Subject: Robot arm for machine tending, 300 a year

Hello,

We fit out small workshops where one person looks after several milling machines. We want a six-axis collaborative robot arm that loads parts beside that person, without a fence. We would take 300 a year.

It must carry 6 kg at 914 mm reach, turn every joint at 180°/s, and repeat within ±0.05 mm. Each joint needs a full turn either way, the elbow half a turn. Two people carry it between machines, so it should weigh no more than 17.5 kg. It works in coolant splash (IP54) at 0 to 45 °C. No cable may run outside the arm, where it would catch on machine doors.

It must notice a collision and stop, even with one sensor at fault. If the power fails at standstill, the loaded tool may sink 30 mm at most. Someone who is caught must be freed by hand without power.

Our tables have a 180 mm pad with four M8 threads on a 132 mm circle and two 8 mm dowels on 140 mm. Grippers fit ISO 9409-1-50-4-M6 and plug into an eight-pole M8 socket with 24 V. Our control box, with the stop button, gives 48 V DC at up to 20 A and talks CAN. Typical draw should be about 250 W. Our technicians must be able to exchange a joint on site with hand tools.

The works cost should stay under €7,500 an arm. We understand that a general machine shop will build it, with two fitters for assembly and €20,000 for all tooling.

Kind regards,
Purchasing, workshop automation

**Design reasoning**

**What the shoulder has to hold**

The worst static case is the arm stretched out level. The payload gives 6 × 9.81 × 0.914 = 54 N m at the shoulder, J2. I put the moving arm at about 10 kg with its centre 0.64 m out, which adds 63 N m. So J2 holds about 117 N m. At the elbow, J3, the lever to the load is 496 mm: 29 N m from the payload and about 25 N m from forearm and wrist, 54 N m in all. The first wrist joint sees about 10 N m.

Every kilogram at the wrist comes back as 8 or 9 N m at the shoulder, so the layout starts there. Motors low in the arm with belts would keep the wrist light. But a full turn at almost every joint would then need concentric shafts through shoulder and elbow, and no joint could be exchanged alone. I put motor, reducer, brake and electronics into each joint, as a T-shaped module: the barrel holds the drive, and the side port joins it to a neighbouring link.

One module size for all six would be cheapest to build. The large reducer, its bearing and its motor weigh 1.95 kg, the small set 0.70 kg. Three large sets at the wrist add 3.75 kg at about 0.85 m, or 31 N m, and J2 would hold 148 N m before I count the elbow's larger set and the heavier housings. Six separate sizes would multiply patterns and stock. I settle on three: large for J1 and J2, medium for J3, small for J4 to J6. Brake disc, washers, solenoid, carrier and drive board are alike in all of them; the brake's wave spring differs in force.

The links then follow: 418 mm from shoulder to elbow, 398 mm to the wrist, and 98 mm to J6, which makes 914 mm. The forearm runs 114 mm beside the upper arm, so the plain tubes, Ø96 and Ø85, pass with 23.5 mm between them.

**A drive without play, with a hole through it**

A planetary gearbox with 3 arcminutes of play would let the tool wander 0.8 mm at full reach. A strain wave gear has practically none, so I buy those, at 100:1, with a crossed roller bearing round the cup. 180°/s is then 3,000 rpm at the motor.

| Joints | Needed, held | Rated | Peak |
|---|---|---|---|
| J2 (J1 has the same drive) | 117 N m | 107 N m | 204 N m |
| J3 | 54 N m | 59 N m | 107 N m |
| J4 (J5, J6 have the same drive) | 10 N m | 26 N m | 60 N m |

The large 450 W motor gives 1.43 N m, and 1.43 × 100 × 0.75 = 107 N m. J2 passes that only when it lifts the full load near full reach. Merely holding there takes 1.17 N m at the motor.

The harness fixes the middle of the joint. It has three Ø2 cores, and I want each section made and tested with its plugs on. The plug's body is 10.9 × 5.7 mm, 12.3 mm across corners, so the stainless cable tube has a 13 mm bore. It is 15 mm outside and runs in a motor shaft bored 19 mm. Rubber grommets grip the cores in the tube's near end and in the drive board beyond its far end, and the joint's twist is taken by loose cable between them. In the wrist that is a full turn either way in 77 mm, so the cores' torsion life has to be tested.

The tube is pressed into the output flange, so it also brings the output angle back to the electronics. The 19-bit ring on its end resolves 2π × 914 / 524,288 = 0.011 mm at the tool. A second encoder sits on the motor shaft. A controller and a separate monitor processor compare the two and the motor current, and either can let the brake pin drop.

**Stopping with the power gone**

A spring-applied friction brake would not let the arm sink, but its magnet ring would lengthen every joint. The 30 mm allowance permits a pin that drops between the teeth of a disc on the motor shaft. With four teeth the shaft turns 90° at most, 0.9° at the joint. Added over J2 to J5 at full stretch, that is about 25 mm at the tool. Two teeth would give twice that and fail. More teeth would leave hardly any spare time at speed: from the top of a tooth, 1.2 N pushes the 3.5 g pin through the disc in 2.7 ms, and at 3,000 rpm a gap stays open for 3.8 ms with four teeth, 2.8 ms with five.

A rigid disc would shock the reducer, so it is clamped between bronze washers and slips at 1.4, 0.7 or 0.25 N m. Back through the gear at 70 % that is 200, 100 and 36 N m, under each gear's peak and at least 1.7 times the held load. The large gear's 2 % margin rests on an assumed friction of 0.3, so each clutch must be measured and its wave spring matched. But J2 falls freely through 0.9° first, so its disc slips 117 × 0.9 / (200 − 117) = 1.3° more: 2.2° in all, or 35 mm at the tool. A relay on each drive board must short the motor's windings when the power fails at standstill, to slow that fall. At speed it must stay open, as the motor's braking on top of the disc's 200 N m would pass the gear's 204 N m. What keeps it open then, with the supply gone, has to be worked out. The solenoid needs 24 W to lift the pin but 1 W to hold it, so six cost 6 W of the 250.

**Housings that €20,000 can tool**

The housings decide much of the cost. Milled from solid, the large one starts as a block of 110 × 118 × 125 mm, 4.4 kg. Die-casting tools for four housings are far beyond the tooling money. Sand casting in A356-T6 needs only patterns and core boxes, and the small pattern serves 900 castings a year. It asks for blended corners, a T-shaped core and stock on the faces; all seats are then bored.

Base, tubes, elbow and tool flange are 6061-T6. The base and both tubes are turned from hollow stock, and the elbow is milled from a block, which saves a fifth pattern. The upper tube has a 3 mm wall. At the 2.5 mm section where a sleeve is bonded in, the full 204 N m gives 12 MPa. The sleeves carry the spigots that are narrower than the tubes, so the tubes can be bored straight through. All of the 204 N m as bending puts about 1.3 MPa into the upper bond: 204,000 / (π × 45.5² × 25). An adhesive that bears this for life, in heat and coolant, is still to be chosen.

Links join by a spigot in a socket, a clocking pin and radial screws. At J2's output 204 N m is shared by sixteen M4 at 50 mm radius, 255 N each, which asks about 1.7 kN of clamp per screw at a friction of 0.15. At the upper tube this torque bends the ring and loads some screws more. That clamp, and the M3 rings', must be worked out with the sealant's friction. An axial bolt flange would stand out beyond the barrel.

The output flanges are 7075-T6, the harder alloy, because a seal runs on them. Shafts are 42CrMo4, which can be hardened where the seal runs. Discs, washers, gaskets and pads are cut by laser, and the base cover and its clamp are sintered nylon, so none of these needs a tool. Bearings, seals, motors, encoders, solenoids and connectors are bought.

**Bench first, then the arm**

Shaft, front plate and reducer are built as one cartridge and pushed in from the output end. The rear plate goes on from the cap end, and long screws draw plates, housing and gear together. Flange and cable tube follow, then encoder, brake, carrier and board. J1 and J2 are joined and set on the base, the rest follows outward, and the link plugs and caps come last. To exchange a joint, a technician unplugs it, removes the ring screws at both its ends and drives the two clocking pins through. The loose pins must be fished out.

**Against the email**

- 914 mm: met. 6 kg: to be tested near full stretch, where J2 lifts at 9 % over its rating and J3 at 8 % under, on estimated weights; a load held far in front of the tool face can add to that. J2's heating over a loading cycle has to be worked out first, and the controller must rest it if needed.
- 180°/s: the ratio gives it at 3,000 rpm; J2 at that speed with the full load is to be tested. All six motors at rating want more than 1,510 W and the box gives 960 W, so the controller slows all joints alike before the draw reaches that. At full stretch J2, J3 and J4 together at 180°/s give π × (0.914 + 0.496 + 0.098) = 4.7 m/s at the tool. As the arm can't see people, the controller keeps tool and elbow to 0.25 m/s, and the monitors stop the arm above that. At full stretch J1 then turns at 16°/s, and J2 passes 34°/s in no pose, as the elbow is 418 mm out. So 180°/s is missed at J2 to J5 in every pose and at J1 in most, and cycles take longer: can your machines wait? Contact tests to ISO/TS 15066 must still show that 0.25 m/s is slow enough with the full load; only they can raise the limit.
- Travel: the drives turn that far, but it is missed at J2, where the arm meets the table, and at J3, where the wrist hits the shoulder before the arm is folded flat. Other links meet in some poses. There are no hard stops, only software limits. Which of the lost poses do you need?
- 17.5 kg: missed. I estimate 19.1 kg, of which 7.1 kg is reducers and motors. J2's drive can't be lighter: would 19.1 kg do for two people?
- ±0.05 mm, collision stop, 250 W and 0 to 45 °C: to be tested. Board heat goes through a pad and the aluminium carrier to the housing.
- IP54: to be tested. There are lip seals at the outputs, gaskets under the caps and the base cover, and sealant in the screw rings. The gaskets are drawn in EPDM foam, which oil in the coolant would swell, so they must become nitrile foam. Without its gasket the base cover would let in coolant that creeps under the foot. Six screws, 55 mm apart, press it, as the 3 mm nylon would bow away between three.
- Sinking 30 mm: missed, with 35 mm from J2 alone. With the relays, 25 mm by geometry; to be tested, as gear wind-up and clutch slip add to it.
- Freeing by hand: missed. J2 needs 200 / 0.914 = 219 N at the tool, apart from the arm's weight, and more closer in. Otherwise a cap must come off to lift the pin. A sealed, sprung pull in each cap must lift it without tools, and the caps must be taller to house it, as the smaller ones clear the pin's knob by 1.5 mm. How the pull takes hold of the knob as the cap goes on has to be worked out. Holding the arm up meanwhile has to be tried, and so has moving it against the shorted motors.
- Control box: 48 V is met, as the arm socket bears 25 A. CAN is wired; which protocol do you use?
- Tool face, tool socket and inside cables: met. Table: met if your dowels stand midway between the threads, as drawn; do they? The foot is 160 mm. Its bolt pockets take the narrow ISO 7092 washer, not the ordinary one.
- Exchange with hand tools: to be tested, as the screw rings are sealed and must be parted on site.
- Two fitters and a general machine shop: to be tested; the shop must hold 0.022 mm on the 101 mm bore.
- €7,500 and €20,000: not costed; quotes must settle both before release. Sand castings, three module sizes and shared boards serve them.

The model that follows does not yet have the relays, the pulls or the nitrile gaskets. The first two guard people, so we won't release it without them.

design.py (build123d, millimetres) builds the pieces and their assembly, and ends with product, the parts list, where each made piece names the folder of its shop programs. Its other words: bodies: what moves as one, the first standing still; joins: how the copies of a body hold; joints: a tree, each at 0 in the pose drawn; couples: gears, screws, belts and cables; cables: drawn only; order: each copy with the way it comes from, and how far; show: about six seconds of the product at work; stands: false if it is held, hung or bolted down; mounted: what a wall, door or bench holds; yearly: how many are made in a year; spec: the ratings, loads, sizes and flows of such a product; drives: what moves each axis; tools: tool points with their payload; unit: two parts of one bought reducer or screw; tolerances: datums, sizes and fits that matter, by piece. Part 1 of 3:

FILE: design.py
"""Six-axis collaborative robot arm: 6 kg payload, 914 mm reach, six T-shaped joint modules in three sizes."""

import math
from collections import defaultdict
from functools import cache
from types import SimpleNamespace

from build123d import *


# ---------------------------------------------------------------- axes
SHOULDER_HEIGHT = 122  # floor to J2
UPPER_ARM = 418  # J2 to J3
FOREARM = 398  # J3 to J4
BASE_TURN, SHOULDER_LEAN, ELBOW_OPEN, WRIST_PITCH, WRIST_ROLL, TOOL_TURN = -25, 8, 97, 8, -69, -7

# ---------------------------------------------------------------- fits and standard sizes
SLIP = 0.04  # a ring that is pushed on its shaft by hand, taken off the shaft
RING_PLAY = 0.01  # the least play of a spigot or pilot in its socket, h6 in H6, taken off the spigot
GLUE = 0.06  # bond line on the diameter
TIGHT = 0.03  # press fit of the cable tube
BEARING_FIT = 0.01  # light press of a bearing, a wave generator or a front plate
LEAD = 0.5  # lead-in chamfer
EDGE = 0.3  # broken edge
PITCH = {2: 0.4, 2.5: 0.45, 3: 0.5, 4: 0.7, 5: 0.8, 6: 1}
CLEAR = {2: 2.4, 2.5: 2.9, 3: 3.4, 4: 4.5, 5: 5.5, 6: 6.6, 8: 9}
CAP_HEAD = {2: (3.8, 1.5), 2.5: (4.5, 2), 3: (5.5, 2.5), 4: (7, 3)}  # ISO 4762: head, key
BUTTON_HEAD = {3: (5.7, 1.65, 2), 4: (7.6, 2.2, 2.5)}  # ISO 7380: head, height, key
UP = (Align.CENTER, Align.CENTER, Align.MIN)
DOWN = (Align.CENTER, Align.CENTER, Align.MAX)
OUT = (Align.MIN, Align.CENTER, Align.MIN)
FLIP = Rot(180, 0, 0)

# ---------------------------------------------------------------- screw rings: a spigot in a socket, radial screws and a clocking pin
# name: the size of screws and pins that it shares; inset: from the socket's mouth to the screws; wall: what a screw's head bears on; rim: the spigot's tapped wall
LARGE_RING = SimpleNamespace(name="Large", d=100, depth=14, inset=8, count=16, screw=4, length=8, wall=2.2, bore=8, rim=8, pin=5, pin_length=10, pin_angle=-56.25)
MEDIUM_RING = SimpleNamespace(name="Small", d=82, depth=10, inset=5.5, count=16, screw=3, length=10, wall=4, bore=6.2, rim=6, pin=4, pin_length=10, pin_angle=56.25)
SMALL_RING = SimpleNamespace(name="Small", d=72, depth=10, inset=5.5, count=10, screw=3, length=10, wall=4, bore=6.2, rim=6, pin=4, pin_length=10, pin_angle=54)
FLARE_RING = SimpleNamespace(**{**vars(MEDIUM_RING), "count": 12, "pin_angle": 165})
TOOL_RING = SimpleNamespace(**{**vars(SMALL_RING), "wall": 3.5})
SPIGOT_SHORT = 0.5  # a spigot with a shoulder of its own stops short of the socket's floor
PIN_RISE = 1.2  # a clocking pin ends so far above the screw seats, below the skin; to part the ring it is driven through
PIN_BOND, PIN_PLAY = 0.03, 0.1  # its hole: reamed over size in the socket, where retaining compound holds and seals it, and drilled clear in the spigot

# ---------------------------------------------------------------- joint modules; z = 0 at the running seam, +z to the cap, the port along +x
SEAM = 1  # running gap at the output
NECK_UNDER, BAND_UNDER = 1.5, 0.5  # port neck and screw band, under the barrel's diameter
CROTCH_R = 3
FLAT_DEPTH, FLAT_LENGTH = 0.4, 44  # the flat on each flank
CAP_BEVEL, CAP_LAND, CAP_TOP, CAP_LIP, CAP_LIP_WALL = 3.5, 1, 2.5, 2, 1.4
CAP_SCREW, CAP_SCREW_LENGTH, CAP_SCREW_INSET, CAP_BORE, CAP_CLAMP = 2.5, 8, 4.5, 5, 3
GASKET, GASKET_ROOM, GASKET_LIP = 1, 0.7, 1  # closed-cell EPDM foam, squeezed 30 %
RIM_WIDTH, RIM_LENGTH = 7, 11  # the inner rim that takes the cap's screws
RING_SINK, BAY_STEP, CORE_R = 1.2, 2, 2.5  # the motor ring where it crosses the port
GROOVE_WIDTH, GROOVE_WALL, GROOVE_LEAD = 14, 4, 8  # cable way from the port to the board
NOTCH_R, NOTCH_CORNER = 26.5, 3.2  # the cable ways past carrier and board; they pass a finished plug
HOOP_WIDTH, HOOP_WALL = 6, 2
OUTPUT_SEAL_WIDTH, OUTPUT_SEAL_WALL = 4, 3
GEAR_FACE, COLLAR_TOP, GEAR_LIP, GEAR_BORE = 1, 5.5, 2, 18
CORD, CORD_GROOVE, FACE_O_RING = 1.5, (2, 1.15), 20  # the O-rings in the reducer's two faces
FRONT_WEB, SEAL_LIP, HUB_WALL, PILOT_LENGTH = 3, 1, 2, 7
REAR_WEB, REAR_PILOT, REAR_SINK, REAR_LIP, REAR_PLAY, PRELOAD = 4.5, 2, 3, 0.8, 0.5, 0.8  # the rear plate just passes the rim
AIR_GAP, STATOR_SHOULDER, COIL_UNDER, RUN_GAP = 0.5, 1.5, 4.5, 0.5
SHAFT, JOURNAL, ABUTMENT, ROTOR_SEAT, SHAFT_BORE, SHAFT_FLAT, ROTOR_COLLAR = 25, 24, 27, 28, 19, 0.6, 1  # the motor shaft's diameters are alike in all sizes
CLIP, CLIP_GROOVE, CLIP_LAND = (22.9, 1.2, 3, 4.4), 1.3, 1.7  # DIN 471 24: groove, thickness, back, lug
TUBE, TUBE_BORE, TUBE_SEAT, TUBE_LEAD, TUBE_HEAD, TUBE_PITCH, TUBE_THREAD = 15, 13, 16, 1.5, (19, 1.5), 0.5, 3.5  # the bore passes a finished plug
SHAFT_SEAL, TUBE_SEAL = (32, SHAFT, 4), (21, TUBE, 3)  # outside, shaft, width
LARGE_BEARING = SimpleNamespace(name="Large", code=6805, bore=SHAFT, d=37, width=7)
SMALL_BEARING = SimpleNamespace(name="Small", code=6705, bore=SHAFT, d=32, width=4)
TUBE_BEARING = SimpleNamespace(name="Tube", code=6702, bore=TUBE, d=21, width=4)

# ---------------------------------------------------------------- the bay under the cap, alike in all sizes; z = 0 on the deck, the rear plate's face
ENCODER_D, RING_ROOM, MOTOR_RING, OUTPUT_RING, OUTPUT_RING_Z, RING_STOP = 34, 36, (-0.8, 3), 5.5, 11.5, 0.5  # the motor ring's track, from and to; the output ring turns under a link socket's tails
HEAD, HEAD_GAP, LUG, LUG_SCREW, LUG_SCREW_LENGTH, LUG_SPAN = (8.5, 14), 0.5, 1, 2, 5, 20  # read heads
DISC_D, DISC, DISC_ROOT, DISC_TEETH, TOOTH_FOOT, TOOTH_TIP, DISC_PLAY = 52, 1.21, 33, 4, 10, 4, 0.2
WASHER_D, BRAKE_WASHER, WAVE_WASHER, WAVE_FREE, WAVE_WIDTH, FRICTION = 32, 0.91, 1.4, 3.2, 3.5, 0.3  # the slip clutch that carries the disc: bronze on steel, dry
DISC_Z = MOTOR_RING[1] + BRAKE_WASHER
CLIP_Z = DISC_Z + DISC + BRAKE_WASHER + WAVE_WASHER
SHAFT_END = OUTPUT_RING_Z - 1
SOLENOID, SOLENOID_LENGTH, SOLENOID_THREAD, SOLENOID_PITCH, SOLENOID_POLE = 14, 17, 10, 1, 11
BRAKE_R, BRAKE_PIN, BRAKE_STROKE, BRAKE_TAIL, BRAKE_KNOB = 25, 5, 2, 2, 7
BRAKE_GAP = 0.8  # from the lifted pin to the disc, which floats with the shaft against the preload spring
CARRIER_D, CARRIER_SKIRT, CARRIER_UNDER, CARRIER_TOP, CHANNEL = 67, 54, 6, 12, 32  # two channels leave four legs of its skirt
CARRIER_CIRCLE, CARRIER_ANGLES, CARRIER_SCREW, CARRIER_SCREW_LENGTH = 60.5, (45, 135, 225, 310), 3, 16  # one screw out of step clocks it
PEDESTAL_TOP, PEDESTAL_BORE, PEDESTAL, PAD = 17.5, 41, (-3, 25.5, 5.5), 3  # under the bridge, in the board's frame: from x, to x, from y
POST_CIRCLE, POST_ANGLES, POST, POST_FLATS, POST_SCREW, POST_STUD, POST_SCREW_LENGTH = 59, (26, 152, 244, 332), 8, 5.5, 3, 4, 6
BOARD_D, BOARD, BOARD_TURN, BOARD_HOLE, BOARD_SCREW_HOLE = 69, 1.6, 30, 14, 3.2
BOARD_Z = CARRIER_TOP + POST
BOARD_TOP = BOARD_Z + BOARD
GROMMET_BORE, GROMMET_LIP, GROMMET_PLUG, GROMMET_SLIT = 1.7, 1, 5, 0.3
GROMMET_TIGHT, GROMMET_MOUTH = 0.4, 8  # over its seat's size; the recess in which the cores bend away
WIRE, WIRE_PITCH, WIRE_BEND, WIRE_BOW = 2, 2.2, 6.1, 3.5
THIN_WIRE, THIN_BEND, THIN_ASIDE, THIN_LANE, THIN_LOOP = 1.5, 4.6, 5.5, 31, 34

# board connectors: Molex Micro-Fit+ and Amass MR30 lying, JST GH and Molex PicoBlade upright; reach: how far the plug stands out of its socket
POWER_PLUG = SimpleNamespace(width=12.6, depth=9.9, height=7.4, nose=6.5, reach=6, wire=3.8, upright=False)
MOTOR_PLUG = SimpleNamespace(width=11.5, depth=4, height=5.2, nose=6.1, reach=12.5, wire=2.6, upright=False)  # another series than the link's: neither plug enters the other's socket
BULLET, BULLET_PITCH, BULLET_LENGTH, BULLET_GRIP, SHROUD = 2, 3.5, 4.5, 0.03, 0.6  # its three sprung contacts
LEG, LEG_HOLE, LEG_SET, LEG_LENGTH = 1.6, 1.9, 8.05, 2.5  # their legs, behind the socket's shoulder
ENCODER_PLUG = SimpleNamespace(width=10.7, depth=4.1, height=4.3, nose=2.8, reach=3, wire=2.15, upright=True)
MOTOR_ENCODER_PLUG, SENSOR_PLUG, BRAKE_PLUG, IO_PLUG = (SimpleNamespace(**{**vars(ENCODER_PLUG), "width": width}) for width in (9.5, 5.7, 4.3, 13.2))
SOCKET_WALL, LATCH, BARB, PEG_HOLE, PEG_SET = 0.8, 0.7, 0.4, 3, 4.6
# on the drive board: the way a socket faces, how far out its mouth lies, and how far it stands aside; no plug is drawn out as far as the housing's wall
PORT_SOCKET, MOTOR_SOCKET, TUBE_SOCKET, DROP = (0, 10, -15), (180, 7, -15), (0, -20.5, 0), 26.5  # DROP: how far out the first two leads turn down
ENCODER_SOCKET, MOTOR_ENCODER_SOCKET, SENSOR_SOCKET, BRAKE_SOCKET = (270, 26, 3.5), (270, 4.5, 17.5), (90, 27, 6), (270, 10, -13.5)


def module(**sizes):
    """The sizes of one joint module, with the stack from the output to the cap worked out."""
    s = SimpleNamespace(**sizes)
    s.seam = s.port_z + s.top - s.cap  # where the cap sits
    s.rim = s.d - 2 * RIM_WIDTH
    s.cap_circle = s.d - 2 * CAP_SCREW_INSET
    s.collar = s.skirt - 2 * OUTPUT_SEAL_WALL
    s.dish = GEAR_FACE - s.web
    s.mouth = s.dish - TUBE_HEAD[1]  # of the cable tube
    s.gear_end = GEAR_FACE + s.gear_length
    s.cam_start = s.gear_end - s.teeth
    s.shaft_start = s.cam_start - CLIP_GROOVE - CLIP_LAND
    s.front_pilot = s.gear_flange[0] - 2 * GEAR_LIP
    s.front_seat = s.gear_end + FRONT_WEB
    s.pilot = s.front_seat - PILOT_LENGTH
    s.front_bearing = s.gear_end + SHAFT_SEAL[2] + SEAL_LIP
    s.stack_start = s.front_bearing + s.bearing.width + RUN_GAP
    s.stack_end = s.stack_start + s.stack
    s.stator_stop = s.stator - 2 * STATOR_SHOULDER
    s.rear_seat = s.stack_end + s.coil + 1 + REAR_PILOT
    s.deck = s.rear_seat + REAR_WEB
    s.rear_bearing = s.deck - REAR_SINK - s.bearing.width
    s.plate_d = s.rim - REAR_PLAY
    s.lead_r = (s.rotor + s.stator) / 4 + 0.5
    s.shaft_end = s.deck + SHAFT_END
    s.tube_end = s.deck + OUTPUT_RING_Z + OUTPUT_RING - RING_STOP
    # N of the wave washer, on two faces; the pin's side load makes the disc's bore rub too
    s.clutch = 5 * round(1000 * s.brake * (1 - FRICTION * JOURNAL / 2 / BRAKE_R) / (FRICTION * (WASHER_D + JOURNAL) / 2) / 5)
    return s


# rated: within what the motor gives at 3000 rpm (1.43, 0.8, 0.38 N m) through 100:1 at 75 %; J2 passes it only with the full load near full reach, and then holds with 1.17 N m;
# peak: within the reducer's limit; brake: N m at which the catch disc slips;
# back through the reducer at 70 % that is under the peak, and at least 1.7 times the worst held load; from "skirt" on, the sizes lie inside
LARGE = module(name="Large", d=110, port_z=56, port=70, band=14, top=70, cap=7, cap_screws=5, ring=LARGE_RING, hoop=False,
               skirt=102, web=6, gear_size=25, gear_length=40, gear_flange=(101, 12), gear_screws=(87, 12, 4, 55), bolt_holes=(5, 5.2), race=85, race_width=18, gear_floor=5.5,
               output_screws=(75, 12, 4, 12), cup=63, teeth=10, o_ring=67, bearing=LARGE_BEARING,
               stator=80, rotor=52, stack=20, coil=5, watts=450, rated=107, peak=204, brake=1.4, grams=(290, 450, 70, 400, 110, 450, 180))
SHOULDER = module(**{**vars(LARGE), "port_z": 68, "top": 67, "hoop": True})  # the same module in a longer housing
MEDIUM = module(name="Medium", d=95, port_z=56, port=63, band=10, top=56, cap=6.5, cap_screws=4, ring=MEDIUM_RING, hoop=False,
                skirt=88, web=4, gear_size=20, gear_length=34, gear_flange=(86, 8), gear_screws=(74, 10, 3, 45), bolt_holes=(4.2, 4.8), race=70, race_width=15, gear_floor=4.5,
                output_screws=(62, 12, 3, 10), cup=51, teeth=8, o_ring=55, bearing=LARGE_BEARING,
                stator=65, rotor=42, stack=14, coil=5, watts=250, rated=59, peak=107, brake=0.7, grams=(200, 255, 45, 220, 60, 225, 82))
SMALL = module(name="Small", d=85, port_z=45, port=53, band=9.5, top=54, cap=6.5, cap_screws=4, ring=SMALL_RING, hoop=False,
               skirt=78, web=4, gear_size=17, gear_length=29, gear_flange=(76, 11), gear_screws=(64, 8, 3, 40), bolt_holes=(3.4, 4), race=60, race_width=13, gear_floor=2.5,
               output_screws=(53, 8, 3, 10), cup=43, teeth=7, o_ring=47, bearing=SMALL_BEARING,
               stator=55, rotor=35, stack=10, coil=4, watts=120, rated=26, peak=60, brake=0.25, grams=(120, 150, 30, 215, 40, 120, 26))
RATIO, JOINT_SPEED = 100, 180

# ---------------------------------------------------------------- base
FOOT_D, FOOT_RIM, DOME_R, BASE_NECK_D = 160, 2, 125, 109
BASE_HEIGHT = SHOULDER_HEIGHT - LARGE.port_z
DOME_TOP = BASE_HEIGHT - LARGE_RING.depth
BOLT_CIRCLE, BOLT, POCKET_FLOOR, POCKET_R, POCKET_ANGLE = 132, 8, 17, 7.75, 27
RIM_HOLE, RIM_HOLE_Z, RIM_HOLE_DEPTH = 4, 4, 5
BASE_ROOM, BASE_ROOM_TOP, BASE_DOWEL, BASE_DOWEL_CIRCLE, BASE_DOWEL_DEPTH = 102, 45, 8, 140, 8
COVER_D, COVER, COVER_CIRCLE, COVER_SCREW, COVER_SCREW_LENGTH = 120, 3, 110, 3, 8
INLET_Z, INLET_FACE, INLET_SPOT, INLET_THREAD, INLET_PITCH, INLET_LENGTH = 22, 67, 28, 16, 1.5, 16  # the spot face has room for a socket spanner
CLAMP, CLAMP_SPAN, CLAMP_PILOT, CLAMP_BITE, CLAMP_SCREW_LENGTH = (24, 8, 4), 16, 2.3, 0.4, 13
SLACK, SLACK_BEND = (34, 30), 10  # the harness lies in a loop, so that the cover can be let down 70 with its clamp shut
BASE_RING_TURN = 135

# ---------------------------------------------------------------- tubes and elbow
UPPER_D, UPPER_FLARE, UPPER_LAND, UPPER_CONE = 96, 109.5, 4, 27
UPPER_LENGTH = UPPER_ARM - SHOULDER.port - MEDIUM.port
ELBOW_D, ELBOW_NECK, ELBOW_AXIS, ELBOW_END, ELBOW_PORT, ELBOW_ROUND, ELBOW_BLEND = 96, 93.5, 58, 50, 57, 3, 4
FOREARM_D, FOREARM_FLARE, FOREARM_LAND, FOREARM_CONE = 85, 94, 11.5, 32
FOREARM_LENGTH = FOREARM - ELBOW_PORT - SMALL.port
UPPER_BORE, FOREARM_BORE, ELBOW_ROOM, ELBOW_RECESS, ELBOW_DEPTH, LEDGE = 90, 79, 88, 16, 99, 3
SLEEVE_LAP, SLEEVE_WALL, SLEEVE_STEP = 25, 2.5, 1  # a bonded sleeve carries the spigot that is narrower than the tube's bore

# ---------------------------------------------------------------- tool flange, z = 0 at its running seam
TOOL_D, TOOL_RING_D, TOOL_RING_LENGTH, TOOL_LENGTH, TOOL_FACE = 84, 82.5, 10.5, 33, 39.5
ISO_SPIGOT, ISO_RECESS, ISO_RECESS_DEPTH, ISO_CIRCLE, ISO_THREAD, ISO_PIN, ISO_DEPTH = 63, 31.5, 6, 50, 6, 6, 8  # ISO 9409-1-50-4-M6
TOOL_PORT_Z, TOOL_PORT, TOOL_PORT_FLOOR, TOOL_THREAD, TOOL_PITCH = -20.5, 12, 34.5, 8, 1
TOOL_COLLAR, TOOL_NUT, TOOL_NOSE = (10, 3.5), (11.5, 2), 7.5  # the socket goes in from inside, with its lead and plug on it
TOOL_MOUTH, TOOL_CONTACT, TOOL_CONTACT_CIRCLE = (6.1, 7), (0.6, 5), 3.4  # M8 x 1, eight pins, IEC 61076-2-104; the plug's ring screws on the nose, inside the port
TOOL_ROOM, TOOL_FLOOR, TOOL_BOARD_D, TOOL_BOARD_CIRCLE, TOOL_SPACER, TOOL_NOTCH = 66, -26, 64, 54, 3, 23  # the spacers keep the link socket's tails off the floor
TOOL_SCREW_ANGLES, TOOL_SCREW_LENGTH = (90, 205, 335), 10
TOOL_LINK_SOCKET, TOOL_IO_SOCKET = (180, -13, 0), (90, 12, 14)
TOOL_LOOP, TOOL_LOOP_TOP, TOOL_LEAD_TOP = (-17, -20), -13, -9.5  # the harness lies in a loop, so that it is plugged in with the flange 40 off its seat
TOOL_RING_TURN = 18


# ================================================================ shared features
def half_section(corners):
    """Half section of a turned piece. A corner is (diameter, z), with a third number a chamfer (+) or a radius (-) there, with a fourth an arc to the next corner."""
    points = [(c[0] / 2, c[1]) for c in corners]
    with BuildSketch() as half:
        with BuildLine():
            for corner, start, end in zip(corners, points, points[1:] + points[:1]):
                RadiusArc(start, end, corner[3]) if len(corner) > 3 else Line(start, end)
        make_face()
        for corner, point in zip(corners, points):
            if len(corner) > 2 and corner[2]:
                vertex = half.vertices().sort_by_distance((*point, 0))[0]
                chamfer(vertex, corner[2]) if corner[2] > 0 else fillet(vertex, -corner[2])
    return Plane.XZ * half.sketch


def turned(corners):
    with BuildPart() as piece:
        revolve(half_section(corners), Axis.Z)
    return piece.part


def washer(outside, inside, thickness, edge=0.0):
    return turned([(inside, 0, edge), (outside, 0, edge), (outside, thickness, edge), (inside, thickness, edge)])


def polar(radius, angle, z=0.0):
    return Vector(radius * math.cos(math.radians(angle)), radius * math.sin(math.radians(angle)), z)


def bolt_circle(d, count, z, start=0.0, down=True):
    """Mouths of axial holes; the z of each points out of the work."""
    return [Pos(polar(d / 2, start + k * 360 / count, z)) * Rot(0 if down else 180, 0, 0) for k in range(count)]


def radial(radius, angle, z):
    """Mouth of a radial hole; its z points outward."""
    return Rot(0, 0, angle) * Pos(radius, 0, z) * Rot(0, 90, 0)


def holes(mouths, d, depth, tap=None, ream=False, flat=False, sink=None, pitch=None):
    """A set of like holes: diameter and depth, the depth of its thread, reamed, flat-bottomed, countersunk."""
    return SimpleNamespace(mouths=mouths, d=d, depth=depth, tap=tap, ream=ream, flat=flat, sink=sink, pitch=pitch or PITCH.get(d))


def tapped(mouths, d, engaged):
    """Blind threads for screws that go in so far."""
    return holes(mouths, d, round(engaged + 4.5 * PITCH[d], 1), tap=round(engaged + 2 * PITCH[d], 1))


def drills(sets):
    """What sets of holes take away: threads at the major diameter, blind holes with the drill's point."""
    tools = []
    for h in sets:
        core = h.d - h.pitch if h.tap else h.d
        corners = [(0, 0.5), (h.sink, 0.5), (h.sink, 0), (h.d, (h.d - h.sink) / 2)] if h.sink else [(0, 0.5), (h.d, 0.5)]
        corners += [(h.d, -h.tap), (core, -h.tap)] if h.tap and h.tap < h.depth else []
        bottom = core if h.tap and h.tap < h.depth else h.d
        tool = turned(corners + [(bottom, -h.depth), (0, -h.depth - (0 if h.flat else 0.3 * bottom))])
        tools.append([mouth * tool for mouth in h.mouths])
    return tools


def drilled(blank, sets):
    with BuildPart() as piece:
        add(blank)
        for tools in drills(sets):
            add(tools, mode=Mode.SUBTRACT)
    return piece.part


def ring_mouths(ring, frame, radius):
    return [frame * radial(radius, k * 360 / ring.count, -ring.inset) for k in range(ring.count)]


def pin_mouth(ring, frame, radius):
    return frame * radial(radius, ring.pin_angle, -ring.inset)


def socket_holes(ring, frame, outside):
    """Counterbored screw holes and the pin hole through a socket's wall; frame lies in its mouth, z outward."""
    radius = outside / 2
    return [holes(ring_mouths(ring, frame, radius), ring.bore, radius - ring.d / 2 - ring.wall, flat=True),
            holes(ring_mouths(ring, frame, ring.d / 2 + ring.wall), CLEAR[ring.screw], ring.wall + 0.5),
            holes([pin_mouth(ring, frame, radius)], ring.pin + PIN_BOND, radius - ring.d / 2 + 0.5, ream=True)]


def spigot_holes(ring, frame, rim=None):
    """Threads and the pin hole through a spigot's rim."""
    depth = (rim or ring.rim) + 0.5
    return [holes(ring_mouths(ring, frame, ring.d / 2), ring.screw, depth, tap=depth), holes([pin_mouth(ring, frame, ring.d / 2)], ring.pin + PIN_PLAY, depth)]


def port_frame(s):
    """The mouth of a housing's side port: z outward, x toward the cap."""
    return Location(Plane(origin=(s.port, 0, s.port_z), x_dir=(0, 0, 1), z_dir=(1, 0, 0)))


def tee(barrel, neck, port_z, port, start, end, blend):
    """A barrel along z with a neck along x, blended where they meet."""
    with BuildPart() as body:
        with Locations((0, 0, start - 10)):
            Cylinder(barrel / 2, end - start + 20, rotation=(0, 0, 180), align=UP)
        with BuildSketch(Plane(origin=(0, 0, port_z), x_dir=(0, 0, 1), z_dir=(1, 0, 0))):
            Circle(neck / 2)
        extrude(amount=port)
        fillet([e for e in body.edges() if e.geom_type not in (GeomType.LINE, GeomType.CIRCLE)], blend)
        split(bisect_by=Plane.XY.offset(start), keep=Keep.TOP)
        split(bisect_by=Plane.XY.offset(end), keep=Keep.BOTTOM)
    return body.part


# ================================================================ housings
def housing_skin(s, stock=0.0):
    """The outside as cast, with stock on its three end faces."""
    with BuildPart() as skin:
        add(tee(s.d, s.d - NECK_UNDER, s.port_z, s.port + stock, SEAM - stock, s.seam + stock, CROTCH_R))
        with BuildSketch(Plane(port_frame(s)).offset(-s.band)):
            Circle((s.d - BAND_UNDER) / 2)
        extrude(amount=s.band + stock)
        with Locations(*[(0, side * (s.d / 2 - FLAT_DEPTH + 1), s.port_z) for side in (1, -1)]):
            Box(s.d / 3, 2, FLAT_LENGTH, mode=Mode.SUBTRACT)
    return skin.part


def housing_bore(s):
    """From the output end: seal seat and skirt, gear pilot, stator seat, rear pilot, then the bay for brake and board, and the rim."""
    rim_start, lip = s.seam - RIM_LENGTH, s.d - 2 * GASKET_LIP
    step = (s.skirt - s.rim) / 2
    return [(s.skirt + 2 * LEAD, SEAM), (s.skirt, SEAM + LEAD), (s.skirt, s.pilot - 1), (s.gear_flange[0], s.pilot), (s.gear_flange[0], s.front_seat),
            (s.stator, s.front_seat, LEAD), (s.stator, s.stack_end), (s.stator_stop, s.stack_end), (s.stator_stop, s.rear_seat, EDGE), (s.rim, s.rear_seat),
            (s.rim, s.rear_seat + BAY_STEP), (s.skirt, s.rear_seat + BAY_STEP, -2), (s.skirt, rim_start - step), (s.rim, rim_start),
            (s.rim, s.seam - GASKET_ROOM, EDGE), (lip, s.seam - GASKET_ROOM), (lip, s.seam)]


def port_room(s, beyond=0.0):
    """The cored room in the port, round the motor ring, with the groove for the harness."""
    start, end = s.port_z - GROOVE_LEAD, s.rear_seat + 12
    with BuildPart() as groove:
        with BuildSketch(Plane.YZ.offset(s.stator / 2 + GROOVE_WALL)):
            with Locations((0, (start + end) / 2)):
                RectangleRounded(GROOVE_WIDTH, end - start, 4)
        extrude(amount=(s.d - s.stator) / 2 - GROOVE_WALL)
        fillet(groove.faces().sort_by(Axis.X)[0].edges(), CORE_R)
    with BuildPart() as windows:
        with BuildSketch(Plane.YZ):
            with Locations((0, s.port_z)):
                Circle(s.ring.d / 2 - LEDGE - 1)
            with Locations((0, s.pilot - 2)):
                Rectangle(s.d, s.rear_seat + BAY_STEP + 3 - s.pilot, align=(Align.CENTER, Align.MIN), mode=Mode.SUBTRACT)
        extrude(amount=s.d / 2 + 1)
    with BuildPart() as room:
        with BuildSketch(Plane(port_frame(s)).offset(beyond + 1)):
            Circle(s.ring.d / 2 - LEDGE)
        extrude(amount=-s.port - beyond)
        Cylinder(s.d / 2 - RING_SINK, 2 * s.seam, rotation=(0, 0, 180), align=UP, mode=Mode.SUBTRACT)
        fillet([e for e in room.edges() if e.geom_type not in (GeomType.LINE, GeomType.CIRCLE)], CORE_R)
        add([windows.part, groove.part])
    return room.part


def port_socket(s):
    ring = s.ring
    return [(ring.d + 2 * LEAD, 0), (ring.d, -LEAD), (ring.d, -ring.depth), (ring.d - 2 * LEDGE, -ring.depth)]


def cap_mouths(s, z):
    return bolt_circle(s.cap_circle, s.cap_screws, z, 180 / s.cap_screws)


def gear_mouths(s, z, down=True):
    circle, count = s.gear_screws[:2]
    return bolt_circle(circle, count, z, 180 / count, down)


def housing_holes(s):
    """The gear screws pass through the motor ring, and draw reducer, front plate, housing and rear plate together."""
    half = (s.rear_seat - s.front_seat) / 2  # their holes are drilled from both ends, the second wider, to keep the drills short
    return [holes(gear_mouths(s, s.front_seat, down=False), s.bolt_holes[0], half + 1), holes(gear_mouths(s, s.rear_seat), s.bolt_holes[1], half),
            tapped(cap_mouths(s, s.seam - GASKET_ROOM), CAP_SCREW, CAP_SCREW_LENGTH - CAP_CLAMP - GASKET_ROOM),
            *socket_holes(s.ring, port_frame(s), s.d - BAND_UNDER)]


def hoop_seat(s):
    return [(s.d - 2 * HOOP_WALL - 2 * EDGE, SEAM), (s.d - 2 * HOOP_WALL, SEAM + EDGE), (s.d - 2 * HOOP_WALL, SEAM + HOOP_WIDTH), (s.d + 2, SEAM + HOOP_WIDTH)]


def housing(s):
    with BuildPart() as piece:
        add(housing_skin(s))
        revolve(half_section([(0, SEAM), *housing_bore(s), (0, s.seam)]), Axis.Z, mode=Mode.SUBTRACT)
        add(port_room(s), mode=Mode.SUBTRACT)
        add(port_frame(s) * turned([(0, 0), *port_socket(s)[:-1], (0, -s.ring.depth)]), mode=Mode.SUBTRACT)
        if s.hoop:
            revolve(half_section([*hoop_seat(s), (s.d + 2, SEAM)]), Axis.Z, mode=Mode.SUBTRACT)
        for side in (0, 180):  # the counterbores in the crotch run out through the blend
            with Locations(port_frame(s) * radial((s.d - BAND_UNDER) / 2, side, -s.ring.inset)):
                Cylinder(s.ring.bore / 2, CROTCH_R + 1, align=UP, mode=Mode.SUBTRACT)
        for tools in drills(housing_holes(s)):
            add(tools, mode=Mode.SUBTRACT)
    return piece.part


def make_base_joint_housing():
    return housing(LARGE)


def make_shoulder_housing():
    return housing(SHOULDER)


def make_elbow_joint_housing():
    return housing(MEDIUM)


def make_wrist_housing():
    return housing(SMALL)


def hoop_profile():
    inside = SHOULDER.d - 2 * HOOP_WALL + GLUE
    return [(inside, 0, EDGE), (SHOULDER.d, 0, LEAD), (SHOULDER.d, HOOP_WIDTH, LEAD), (inside, HOOP_WIDTH, EDGE)]


def make_shoulder_hoop():
    return turned(hoop_profile())


# ================================================================ caps and gaskets, z = 0 on the housing
def cap_profile(s):
    lip = s.rim - 0.2
    inside = lip - 2 * CAP_LIP_WALL
    return [(0, s.cap - CAP_TOP), (inside, s.cap - CAP_TOP, -1), (inside, -CAP_LIP), (lip, -CAP_LIP, LEAD), (lip, 0), (s.d, 0), (s.d, CAP_LAND),
            (s.d - 2 * CAP_BEVEL, s.cap, -1.5), (0, s.cap)]


def cap_holes(s):
    return [holes(cap_mouths(s, s.cap), CAP_BORE, s.cap - CAP_CLAMP, flat=True), holes(cap_mouths(s, CAP_CLAMP), CLEAR[CAP_SCREW], CAP_CLAMP + 0.5)]


def cap(s):
    return drilled(turned(cap_profile(s)), cap_holes(s))


def gasket(s):
    with BuildPart() as piece:
        with BuildSketch():
            Circle(s.d / 2 - GASKET_LIP - 0.2)
            Circle(s.rim / 2, mode=Mode.SUBTRACT)
            with Locations(*cap_mouths(s, 0)):
                Circle(CLEAR[CAP_SCREW] / 2, mode=Mode.SUBTRACT)
        extrude(amount=GASKET)
    return piece.part


# ================================================================ the drive's turned pieces, each at its place in the module
def flange_profile(s):
    ring = s.ring
    spigot, rim = ring.d - RING_PLAY, ring.d - 2 * ring.rim
    collar = [(spigot, RUN_GAP, EDGE), (s.collar, RUN_GAP)] if s.collar < ring.d else []
    return [(TUBE_SEAT, s.dish, EDGE), (rim, s.dish), (rim, -ring.depth, EDGE), (spigot, -ring.depth, LEAD), *collar, (min(s.collar, spigot), COLLAR_TOP, LEAD),
            (s.race, COLLAR_TOP, LEAD), (s.race, GEAR_FACE), (TUBE_SEAT, GEAR_FACE, EDGE)]


def output_mouths(s, z):
    circle, count = s.output_screws[:2]
    return bolt_circle(circle, count, z, 180 / count, down=False)


def flange_holes(s):
    return [holes(output_mouths(s, s.dish), CLEAR[s.output_screws[2]], s.web + 0.5), *spigot_holes(s.ring, Location())]


def output_flange(s):
    return drilled(turned(flange_profile(s)), flange_holes(s))


def cable_tube_profile(s):
    """Pressed into the output flange up to its head; the output encoder's ring is screwed on its far end."""
    seat, shank = TUBE_SEAT + TIGHT, TUBE - RING_PLAY
    return [(TUBE_BORE, s.mouth, LEAD), (TUBE_HEAD[0], s.mouth, EDGE), (TUBE_HEAD[0], s.dish), (seat, s.dish), (seat, GEAR_FACE), (shank, GEAR_FACE + TUBE_LEAD),
            (shank, s.tube_end, EDGE), (TUBE_BORE, s.tube_end, EDGE)]


def cable_tube(s):
    return turned(cable_tube_profile(s))


def front_plate_profile(s):
    """Its rim is pressed into the circular spline's lip, and the front bearing into its hub: no play lies between wave generator and spline."""
    b, seal = s.bearing, SHAFT_SEAL[0]
    outside, hub, seat, end, web = s.front_pilot + BEARING_FIT, b.d + 2 * HUB_WALL, b.d - BEARING_FIT, s.front_bearing + b.width, s.front_bearing - SEAL_LIP
    return [(seal, s.gear_end, EDGE), (outside, s.gear_end, EDGE), (outside, s.front_seat, EDGE), (hub, s.front_seat, -1), (hub, end, LEAD), (seat, end, EDGE),
            (seat, s.front_bearing), (seal - 2 * SEAL_LIP, s.front_bearing), (seal - 2 * SEAL_LIP, web), (seal, web)]


def front_plate_holes(s):
    return [holes(gear_mouths(s, s.gear_end, down=False), CLEAR[s.gear_screws[2]], FRONT_WEB + 0.5)]


def front_plate(s):
    return drilled(turned(front_plate_profile(s)), front_plate_holes(s))


def notch(floor, angle):
    """A cable way, open to the outside, so that a lead is laid in from the side."""
    with BuildSketch() as opening:
        with Locations(Rot(0, 0, angle) * Pos(floor, 0)):
            RectangleRounded(LARGE.d / 2, GROOVE_WIDTH, NOTCH_CORNER, align=(Align.MIN, Align.CENTER))
    return opening.sketch


def rear_plate_profile(s):
    b = s.bearing
    hub, pilot, lip = b.d + 2 * HUB_WALL, s.stator_stop - RING_PLAY, b.d - 4
    floor, under = s.rear_bearing + b.width + PRELOAD, s.rear_seat - REAR_PILOT
    return [(b.d, s.rear_bearing, EDGE), (hub, s.rear_bearing), (hub, under), (pilot, under, EDGE), (pilot, s.rear_seat), (s.plate_d, s.rear_seat, LEAD), (s.plate_d, s.deck, EDGE),
            (RING_ROOM, s.deck, EDGE), (RING_ROOM, floor + REAR_LIP), (lip, floor + REAR_LIP), (lip, floor), (b.d, floor)]


def rear_plate_notches(s):
    """Floor and angle: one for the harness, one for the motor's leads."""
    return (s.stator / 2 + GROOVE_WALL, 0), (min(s.lead_r - 3, NOTCH_R), 180)


HEAD_FRAME = Pos(ENCODER_D / 2 + HEAD_GAP, 0)
HEAD_LUGS = [Pos(HEAD[0] / 2, side * LUG_SPAN / 2) for side in (1, -1)]


def lug_mouths(z):
    return [Pos(0, 0, z) * HEAD_FRAME * lug for lug in HEAD_LUGS]


def carrier_mouths(z):
    return [Pos(polar(CARRIER_CIRCLE / 2, angle, z)) for angle in CARRIER_ANGLES]


def post_mouths(z, turn=0):
    return [Pos(polar(POST_CIRCLE / 2, angle - turn, z)) for angle in POST_ANGLES]


def rear_plate_holes(s):
    through = REAR_WEB + REAR_PILOT + 0.5
    return [holes(gear_mouths(s, s.deck), CLEAR[s.gear_screws[2]], REAR_WEB + 0.5), holes(carrier_mouths(s.deck), CARRIER_SCREW, through, tap=through),
            holes(lug_mouths(s.deck), LUG_SCREW, through, tap=through)]


def rear_plate(s):
    with BuildPart() as piece:
        revolve(half_section(rear_plate_profile(s)), Axis.Z)
        for floor, angle in rear_plate_notches(s):
            extrude(notch(floor, angle), amount=s.deck, mode=Mode.SUBTRACT)
    return drilled(piece.part, rear_plate_holes(s))


def clip_grooves(s):
    """From and to, along the shaft: one circlip holds the wave generator on its shoulder, the other the clutch."""
    return (s.cam_start - CLIP_GROOVE, s.cam_start), (s.deck + CLIP_Z, s.deck + CLIP_Z + CLIP_GROOVE)


def shaft_profile(s):
    """The nose takes the cable tube's seal, the far end its bearing."""
    cam, seat, rotor, collar, journal = JOURNAL + BEARING_FIT, SHAFT + BEARING_FIT, ROTOR_SEAT - GLUE, ROTOR_SEAT + 3, JOURNAL - SLIP
    front, rear, collar_end = s.front_bearing + s.bearing.width, s.rear_bearing + s.bearing.width, s.stack_end + ROTOR_COLLAR
    first, second = ([(d, start), (CLIP[0], start), (CLIP[0], end), (d, end)] for d, (start, end) in zip((cam, journal), clip_grooves(s)))
    bore, seal, steady = TUBE_BEARING.d - BEARING_FIT, s.shaft_start + TUBE_SEAL[2], s.shaft_end - TUBE_BEARING.width
    return [(TUBE_SEAL[0], s.shaft_start, EDGE), (cam, s.shaft_start, LEAD), *first, (cam, s.gear_end - 1), (seat, s.gear_end - 1, EDGE), (seat, front),
            (ABUTMENT, front), (ABUTMENT, s.stack_start), (rotor, s.stack_start + 1), (rotor, s.stack_end), (collar, s.stack_end), (collar, collar_end), (ABUTMENT, collar_end),
            (ABUTMENT, s.rear_bearing), (seat, s.rear_bearing), (seat, rear - RUN_GAP, EDGE), (journal, rear - RUN_GAP), *second, (journal, s.shaft_end, EDGE),
            (bore, s.shaft_end, EDGE), (bore, steady), (SHAFT_BORE, steady), (SHAFT_BORE, seal), (TUBE_SEAL[0], seal)]


def shaft_flats(s):
    """From and to, along the shaft: one drives the wave generator, one the motor encoder's ring and the brake washers."""
    return (s.shaft_start - 1, s.gear_end - 1), (s.deck - REAR_SINK - RUN_GAP, s.shaft_end + 1)


def motor_shaft(s):
    with BuildPart() as piece:
        revolve(half_section(shaft_profile(s)), Axis.Z)
        for start, end in shaft_flats(s):
            with Locations((JOURNAL / 2 - SHAFT_FLAT, 0, start)):
                Box(2, JOURNAL, end - start, align=OUT, mode=Mode.SUBTRACT)
    return piece.part


def flatted_bore(play):
    with BuildSketch() as bore:
        Circle((JOURNAL + play) / 2)
        split(bisect_by=Plane.YZ.offset(JOURNAL / 2 - SHAFT_FLAT + max(play / 2, 0.03)), keep=Keep.BOTTOM)
    return bore.sketch


# ================================================================ the bay's pieces, z = 0 on the deck
def make_brake_disc():
    """The catch disc: the brake's pin drops between two teeth. It is free on the shaft, and slips between its washers if it is caught at speed."""
    foot, tip = DISC_ROOT / 2 - 1, DISC_D / 2
    with BuildPart() as piece:
        with BuildSketch():
            with PolarLocations(0, DISC_TEETH, 45):
                Polygon((foot, -TOOTH_FOOT / 2), (tip, -TOOTH_TIP / 2), (tip, TOOTH_TIP / 2), (foot, TOOTH_FOOT / 2), align=None)
            Circle(DISC_D / 2, mode=Mode.INTERSECT)
            Circle(DISC_ROOT / 2)
            Circle((JOURNAL + DISC_PLAY) / 2, mode=Mode.SUBTRACT)
        extrude(amount=DISC)
    return piece.part


def make_brake_washer():
    """One on each face of the catch disc, keyed to the shaft's flat."""
    with BuildPart() as piece:
        with BuildSketch():
            Circle(WASHER_D / 2)
            add(flatted_bore(DISC_PLAY), mode=Mode.SUBTRACT)
        extrude(amount=BRAKE_WASHER)
    return piece.part


BOARD_FRAME = Rot(0, 0, BOARD_TURN)
SOLENOID_FRAME = Pos(0, -BRAKE_R, CARRIER_TOP)


def carrier_profile():
    return [(CARRIER_SKIRT, 0, EDGE), (CARRIER_D, 0, EDGE), (CARRIER_D, PEDESTAL_TOP), (PEDESTAL_BORE, PEDESTAL_TOP), (PEDESTAL_BORE, CARRIER_TOP), (RING_ROOM, CARRIER_TOP, EDGE),
            (RING_ROOM, CARRIER_UNDER), (CARRIER_SKIRT, CARRIER_UNDER)]


def carrier_holes():
    through = CARRIER_TOP - CARRIER_UNDER + 0.5
    return [holes([mouth * FLIP for mouth in carrier_mouths(0)], CLEAR[CARRIER_SCREW], CARRIER_TOP + 0.5), holes(post_mouths(CARRIER_TOP), POST_SCREW, through, tap=through),
            holes(lug_mouths(CARRIER_TOP), LUG_SCREW, through, tap=through), holes([SOLENOID_FRAME], SOLENOID_THREAD, through, tap=through, pitch=SOLENOID_PITCH)]


def pedestal():
    left, right, front = PEDESTAL
    with BuildSketch() as block:
        with Locations(BOARD_FRAME * Pos(left, front)):
            Rectangle(right - left, CARRIER_D / 2, align=Align.MIN)
    return block.sketch


def make_board_carrier():
    """A bridge over the catch disc. It holds solenoid, output read head and drive board, and leads the board's heat from its pedestal down to the rear plate."""
    with BuildPart() as piece:
        revolve(half_section(carrier_profile()), Axis.Z)
        with Locations(Rot(0, 0, 0), Rot(0, 0, 90)):
            Box(CARRIER_D + 1, CHANNEL, CARRIER_UNDER, align=UP, mode=Mode.SUBTRACT)
        with BuildSketch(Plane.XY.offset(CARRIER_TOP)):
            Circle(CARRIER_D / 2 + 1)
            add(pedestal(), mode=Mode.SUBTRACT)
        extrude(amount=POST, mode=Mode.SUBTRACT)
        for angle in (0, 180):
            extrude(notch(NOTCH_R, angle), amount=CARRIER_TOP, mode=Mode.SUBTRACT)
    return drilled(piece.part, carrier_holes())


def make_thermal_pad():
    """Soft gap filler, 3 W/mK, self-adhesive on the pedestal; the bridge's parts sink into it."""
    with BuildPart() as piece:
        with BuildSketch():
            Circle(CARRIER_D / 2)
            Circle(PEDESTAL_BORE / 2, mode=Mode.SUBTRACT)
            add(pedestal(), mode=Mode.INTERSECT)
        extrude(amount=PAD)
    return piece.part


# ================================================================ boards
def socket_frame(socket):
    """On a board's face: in the mouth of a socket that lies, x the way it faces; under the middle of one that stands."""
    angle, out, aside = socket
    return Rot(0, 0, angle) * Pos(out, aside)


def plug_frame(socket, plug):
    """In a socket's mouth, x the way its plug is drawn out."""
    return socket_frame(socket) * (Pos(plug.height / 2, 0, plug.depth) * Rot(0, -90, 0) if plug.upright else Pos())


def make_drive_board():
    with BuildPart() as piece:
        with BuildSketch():
            Circle(BOARD_D / 2)
            add([notch(NOTCH_R, angle - BOARD_TURN) for angle in (0, 180)], mode=Mode.SUBTRACT)
            with Locations(BOARD_FRAME.inverse() * Pos(0, -BRAKE_R - SOLENOID / 2)):
                SlotCenterToCenter(SOLENOID, SOLENOID + 2, rotation=90, mode=Mode.SUBTRACT)
            Circle(BOARD_HOLE / 2, mode=Mode.SUBTRACT)
            with Locations(*post_mouths(0, BOARD_TURN)):
                Circle(BOARD_SCREW_HOLE / 2, mode=Mode.SUBTRACT)
            with Locations(*[socket_frame(socket) * Pos(-PEG_SET, 0) for socket in (PORT_SOCKET, TUBE_SOCKET)]):
                Circle(PEG_HOLE / 2, mode=Mode.SUBTRACT)
            with Locations(socket_frame(MOTOR_SOCKET) * Pos(-LEG_SET, 0)):
                with GridLocations(0, BULLET_PITCH, 1, 3):
                    Circle(LEG_HOLE / 2, mode=Mode.SUBTRACT)
        extrude(amount=BOARD)
    return piece.part


def tool_screw_mouths(z):
    return [Pos(polar(TOOL_BOARD_CIRCLE / 2, angle, z)) for angle in TOOL_SCREW_ANGLES]


def make_tool_board():
    with BuildPart() as piece:
        with BuildSketch():
            Circle(TOOL_BOARD_D / 2)
            add(notch(TOOL_NOTCH, 180), mode=Mode.SUBTRACT)
            with Locations(*tool_screw_mouths(0)):
                Circle(BOARD_SCREW_HOLE / 2, mode=Mode.SUBTRACT)
            with Locations(socket_frame(TOOL_LINK_SOCKET) * Pos(-PEG_SET, 0)):
                Circle(PEG_HOLE / 2, mode=Mode.SUBTRACT)
        extrude(amount=BOARD)
    return piece.part


# ================================================================ base
BASE_RING_FRAME = Pos(0, 0, BASE_HEIGHT) * Rot(0, 0, BASE_RING_TURN)
COVER_SEAT = COVER + RUN_GAP
COVER_GASKET_FLOOR = COVER_SEAT + GASKET_ROOM  # the cover bears on a lip round its gasket, as the caps do


def base_profile():
    ring = LARGE_RING
    return [(COVER_D + 0.6, 0, LEAD), (FOOT_D, 0, LEAD), (FOOT_D, FOOT_RIM, 0, -DOME_R), (BASE_NECK_D + 2, DOME_TOP), (BASE_NECK_D, DOME_TOP), (BASE_NECK_D, BASE_HEIGHT, EDGE),
            (ring.d, BASE_HEIGHT, LEAD), (ring.d, DOME_TOP), (ring.d - 2 * LEDGE, DOME_TOP), (ring.d - 2 * LEDGE, BASE_ROOM_TOP + 3), (BASE_ROOM, BASE_ROOM_TOP - 2),
            (BASE_ROOM, COVER_GASKET_FLOOR, LEAD), (COVER_D - 2 * GASKET_LIP, COVER_GASKET_FLOOR), (COVER_D - 2 * GASKET_LIP, COVER_SEAT), (COVER_D + 0.6, COVER_SEAT)]


def bolt_pocket():
    """A wedge whose round tip takes an ISO 4762 M8 on its ISO 7092 washer, open to the outside along +x."""
    with BuildSketch() as wedge:
        apex, reach = BOLT_CIRCLE / 2 - POCKET_R / math.sin(math.radians(POCKET_ANGLE)), FOOT_D / 2 + 5
        half = (reach - apex) * math.tan(math.radians(POCKET_ANGLE))
        Polygon((apex, 0), (reach, -half), (reach, half), align=None)
        fillet(wedge.vertices().sort_by(Axis.X)[0], POCKET_R)
    return wedge.sketch


def cover_mouths(z):
    return bolt_circle(COVER_CIRCLE, 6, z, 30, down=False)


def base_holes():
    inlet = INLET_FACE - BASE_ROOM / 2 + 1
    return [holes(bolt_circle(BOLT_CIRCLE, 4, 0, 45, down=False), CLEAR[BOLT], POCKET_FLOOR + 0.5),
            holes(bolt_circle(BASE_DOWEL_CIRCLE, 2, 0, down=False), BASE_DOWEL, BASE_DOWEL_DEPTH, ream=True),
            tapped(cover_mouths(COVER_GASKET_FLOOR), COVER_SCREW, COVER_SCREW_LENGTH - COVER - GASKET_ROOM),
            holes([radial(FOOT_D / 2, 45 + 90 * k, RIM_HOLE_Z) for k in range(4)], RIM_HOLE, RIM_HOLE_DEPTH),
            holes([radial(FOOT_D / 2, 90, INLET_Z)], INLET_SPOT, FOOT_D / 2 - INLET_FACE, flat=True),
            holes([radial(INLET_FACE, 90, INLET_Z)], INLET_THREAD, inlet, tap=inlet, pitch=INLET_PITCH),
            *socket_holes(LARGE_RING, BASE_RING_FRAME, BASE_NECK_D)]


def make_base():
    with BuildPart() as piece:
        revolve(half_section(base_profile()), Axis.Z)
        with BuildSketch(Plane.XY.offset(POCKET_FLOOR)):
            with PolarLocations(0, 4, 45):
                add(bolt_pocket())
        extrude(amount=DOME_TOP - POCKET_FLOOR, mode=Mode.SUBTRACT)
        for tools in drills(base_holes()):
            add(tools, mode=Mode.SUBTRACT)
    return piece.part


CLAMP_MOUTHS = [Pos(side * CLAMP_SPAN / 2, 0) for side in (1, -1)]
CLAMP_FRAME = Pos(0, -SLACK[0], INLET_Z + WIRE / 2 - CLAMP_BITE) * Rot(0, 0, 90)  # on the saddle, in the base


def make_base_cover():
    saddle = Pos(0, 0, -RUN_GAP) * CLAMP_FRAME  # on which the clamp holds the harness
    with BuildPart() as piece:
        Cylinder(COVER_D / 2, COVER, align=UP)
        with Locations(saddle):
            Box(*CLAMP[:2], saddle.position.Z - COVER, align=DOWN)
            Box(3 * WIRE_PITCH + 0.4, CLAMP[1], WIRE - CLAMP_BITE, align=DOWN, mode=Mode.SUBTRACT)
        with Locations(*[saddle * mouth for mouth in CLAMP_MOUTHS]):
            Hole(CLAMP_PILOT / 2, CLAMP_SCREW_LENGTH - CLAMP[2] + 2)
        for tools in drills([holes(cover_mouths(0), CLEAR[COVER_SCREW], COVER + 0.5, sink=6.9)]):
            add(tools, mode=Mode.SUBTRACT)
    return piece.part


def make_base_gasket():
    with BuildPart() as piece:
        with BuildSketch():
            Circle(COVER_D / 2 - GASKET_LIP - 0.2)
            Circle(BASE_ROOM / 2, mode=Mode.SUBTRACT)
            with Locations(*[mouth * FLIP for mouth in cover_mouths(0)]):
                Circle(CLEAR[COVER_SCREW] / 2, mode=Mode.SUBTRACT)
        extrude(amount=GASKET)
    return piece.part


def make_cable_clamp():
    with BuildPart() as piece:
        with BuildSketch():
            RectangleRounded(*CLAMP[:2], 2)
            with Locations(*CLAMP_MOUTHS):
                Circle(CLEAR[3] / 2, mode=Mode.SUBTRACT)
        extrude(amount=CLAMP[2])
    return piece.part


# ================================================================ tubes, sleeves and elbow
def upper_tube_profile():
    ring, seat = LARGE_RING, UPPER_BORE + SLEEVE_STEP
    end = SPIGOT_SHORT - ring.depth
    return [(UPPER_BORE, end, LEAD), (ring.d - RING_PLAY, end, LEAD), (ring.d - RING_PLAY, 0), (UPPER_FLARE, 0, LEAD), (UPPER_FLARE, UPPER_LAND), (UPPER_D, UPPER_CONE),
            (UPPER_D, UPPER_LENGTH, LEAD), (seat, UPPER_LENGTH, EDGE), (seat, UPPER_LENGTH - SLEEVE_LAP), (UPPER_BORE, UPPER_LENGTH - SLEEVE_LAP)]


def upper_tube_holes():
    return spigot_holes(LARGE_RING, Location(), (LARGE_RING.d - UPPER_BORE) / 2)


def make_upper_tube():
    return drilled(turned(upper_tube_profile()), upper_tube_holes())


FLARE_FRAME = FLIP


def forearm_tube_profile():
    ring, seat = FLARE_RING, FOREARM_BORE + SLEEVE_STEP
    return [(ring.d, 0, LEAD), (FOREARM_FLARE, 0, LEAD), (FOREARM_FLARE, FOREARM_LAND), (FOREARM_D, FOREARM_CONE), (FOREARM_D, FOREARM_LENGTH, LEAD), (seat, FOREARM_LENGTH, EDGE),
            (seat, FOREARM_LENGTH - SLEEVE_LAP), (FOREARM_BORE, FOREARM_LENGTH - SLEEVE_LAP), (FOREARM_BORE, ring.depth), (ring.d, ring.depth)]

def forearm_tube_holes():
    return socket_holes(FLARE_RING, FLARE_FRAME, FOREARM_FLARE)


def make_forearm_tube():
    return drilled(turned(forearm_tube_profile()), forearm_tube_holes())


def sleeve_profile(ring, bore):
    # z = 0 at the tube's end, the spigot below it; bonded in a fixture that sets the clocking pins of both ends
    lap, rim, end = bore + SLEEVE_STEP - GLUE, ring.d - 2 * ring.rim, SPIGOT_SHORT - ring.depth
    inside = bore + SLEEVE_STEP - 2 * SLEEVE_WALL
    return [(rim, end, EDGE), (ring.d - RING_PLAY, end, LEAD), (ring.d - RING_PLAY, 0), (lap, 0, EDGE), (lap, SLEEVE_LAP, EDGE), (inside, SLEEVE_LAP, EDGE), (inside, 8), (rim, 1)]


def make_upper_sleeve():
    return drilled(turned(sleeve_profile(MEDIUM_RING, UPPER_BORE)), spigot_holes(MEDIUM_RING, Location()))


def make_forearm_sleeve():
    return drilled(turned(sleeve_profile(SMALL_RING, FOREARM_BORE)), spigot_holes(SMALL_RING, Location()))


ELBOW_LENGTH = ELBOW_AXIS + ELBOW_END
ELBOW_PORT_FRAME = Location(Plane(origin=(ELBOW_PORT, 0, -ELBOW_AXIS), x_dir=(0, 0, -1), z_dir=(1, 0, 0)))
ELBOW_RING_TURN = 180 / MEDIUM_RING.count
ELBOW_RING_FRAME = Rot(0, 0, ELBOW_RING_TURN)


def elbow_bore():
    # z = 0 at the open end, which takes the output flange of J3
    ring, ledge = MEDIUM_RING, MEDIUM_RING.d - 2 * LEDGE
    return [(ring.d + 2 * LEAD, 0), (ring.d, -LEAD), (ring.d, -ring.depth), (ledge, -ring.depth), (ledge, -ELBOW_RECESS), (ELBOW_ROOM, -ELBOW_RECESS), (ELBOW_ROOM, -ELBOW_DEPTH)]


def elbow_end():
    """The closed end with its rounded edge, which runs out through the blend."""
    return [(0, -ELBOW_LENGTH), (ELBOW_D + 0.1, -ELBOW_LENGTH, LEAD - ELBOW_ROUND), (ELBOW_D + 0.1, ELBOW_ROUND - ELBOW_LENGTH), (ELBOW_D + 20, ELBOW_ROUND - ELBOW_LENGTH)]


def elbow_spigot():
    ring = FLARE_RING
    end = ring.depth - SPIGOT_SHORT
    return [(ring.d - RING_PLAY, 0), (ring.d - RING_PLAY, end, LEAD), (ring.d - 2 * ring.rim, end, EDGE)]


def elbow_holes():
    return [*socket_holes(MEDIUM_RING, ELBOW_RING_FRAME, ELBOW_D), *spigot_holes(FLARE_RING, ELBOW_PORT_FRAME * FLARE_FRAME)]


def make_elbow():
    bore = FLARE_RING.d - 2 * FLARE_RING.rim
    with BuildPart() as piece:
        add(tee(ELBOW_D, ELBOW_NECK, -ELBOW_AXIS, ELBOW_PORT, -ELBOW_LENGTH - 1, 0, ELBOW_BLEND))
        revolve(half_section([*elbow_end(), (ELBOW_D + 20, -ELBOW_LENGTH - 2), (0, -ELBOW_LENGTH - 2)]), Axis.Z, mode=Mode.SUBTRACT)
        add(ELBOW_PORT_FRAME * turned([*elbow_spigot(), (bore, 0)]))
        revolve(half_section([(0, 0), *elbow_bore(), (0, -ELBOW_DEPTH)]), Axis.Z, mode=Mode.SUBTRACT)
        with BuildSketch(Plane(ELBOW_PORT_FRAME)):
            Circle(bore / 2)
        extrude(amount=-ELBOW_PORT, mode=Mode.SUBTRACT)
        for tools in drills(elbow_holes()):
            add(tools, mode=Mode.SUBTRACT)
    return piece.part


# ================================================================ tool flange
TOOL_RING_FRAME = Rot(0, 0, TOOL_RING_TURN)


def tool_flange_profile():
    ring, step = TOOL_RING, (TOOL_D - TOOL_RING_D) / 2
    return [(0, ISO_RECESS_DEPTH - TOOL_FACE), (ISO_RECESS, ISO_RECESS_DEPTH - TOOL_FACE), (ISO_RECESS, -TOOL_FACE, LEAD), (ISO_SPIGOT, -TOOL_FACE, LEAD),
            (ISO_SPIGOT, -TOOL_LENGTH), (TOOL_D, -TOOL_LENGTH, -1.5), (TOOL_D, -TOOL_RING_LENGTH - step), (TOOL_RING_D, -TOOL_RING_LENGTH), (TOOL_RING_D, 0, EDGE),
            (ring.d, 0, LEAD), (ring.d, -ring.depth), (TOOL_ROOM, -ring.depth), (TOOL_ROOM, TOOL_FLOOR), (0, TOOL_FLOOR)]


def tool_flange_holes():
    wall = TOOL_PORT_FLOOR - TOOL_ROOM / 2 + 1
    return [holes(bolt_circle(ISO_CIRCLE, 4, -TOOL_FACE, 45, down=False), ISO_THREAD, ISO_DEPTH + 2, tap=ISO_DEPTH),
            holes(bolt_circle(ISO_CIRCLE, 1, -TOOL_FACE, down=False), ISO_PIN, ISO_DEPTH - 1, ream=True),
            tapped(tool_screw_mouths(TOOL_FLOOR), POST_SCREW, TOOL_SCREW_LENGTH - TOOL_SPACER - BOARD),
            holes([radial(TOOL_D / 2, 180, TOOL_PORT_Z)], TOOL_PORT, TOOL_D / 2 - TOOL_PORT_FLOOR, flat=True),
            holes([radial(TOOL_PORT_FLOOR, 180, TOOL_PORT_Z)], TOOL_THREAD + 0.2, wall),
            *socket_holes(TOOL_RING, TOOL_RING_FRAME, TOOL_RING_D)]


def make_tool_flange():
    return drilled(turned(tool_flange_profile()), tool_flange_holes())


# ================================================================ the pieces that come in three sizes
def make_large_cap():
    return cap(LARGE)


def make_medium_cap():
    return cap(MEDIUM)


def make_small_cap():
    return cap(SMALL)


def make_large_gasket():
    return gasket(LARGE)


def make_medium_gasket():
    return gasket(MEDIUM)


def make_small_gasket():
    return gasket(SMALL)


def make_large_output_flange():
    return output_flange(LARGE)


def make_medium_output_flange():
    return output_flange(MEDIUM)


def make_small_output_flange():
    return output_flange(SMALL)


def make_large_cable_tube():
    return cable_tube(LARGE)


def make_medium_cable_tube():
    return cable_tube(MEDIUM)


def make_small_cable_tube():
    return cable_tube(SMALL)


def make_large_front_plate():
    return front_plate(LARGE)


def make_medium_front_plate():
    return front_plate(MEDIUM)


def make_small_front_plate():
    return front_plate(SMALL)


def make_large_rear_plate():
    return rear_plate(LARGE)
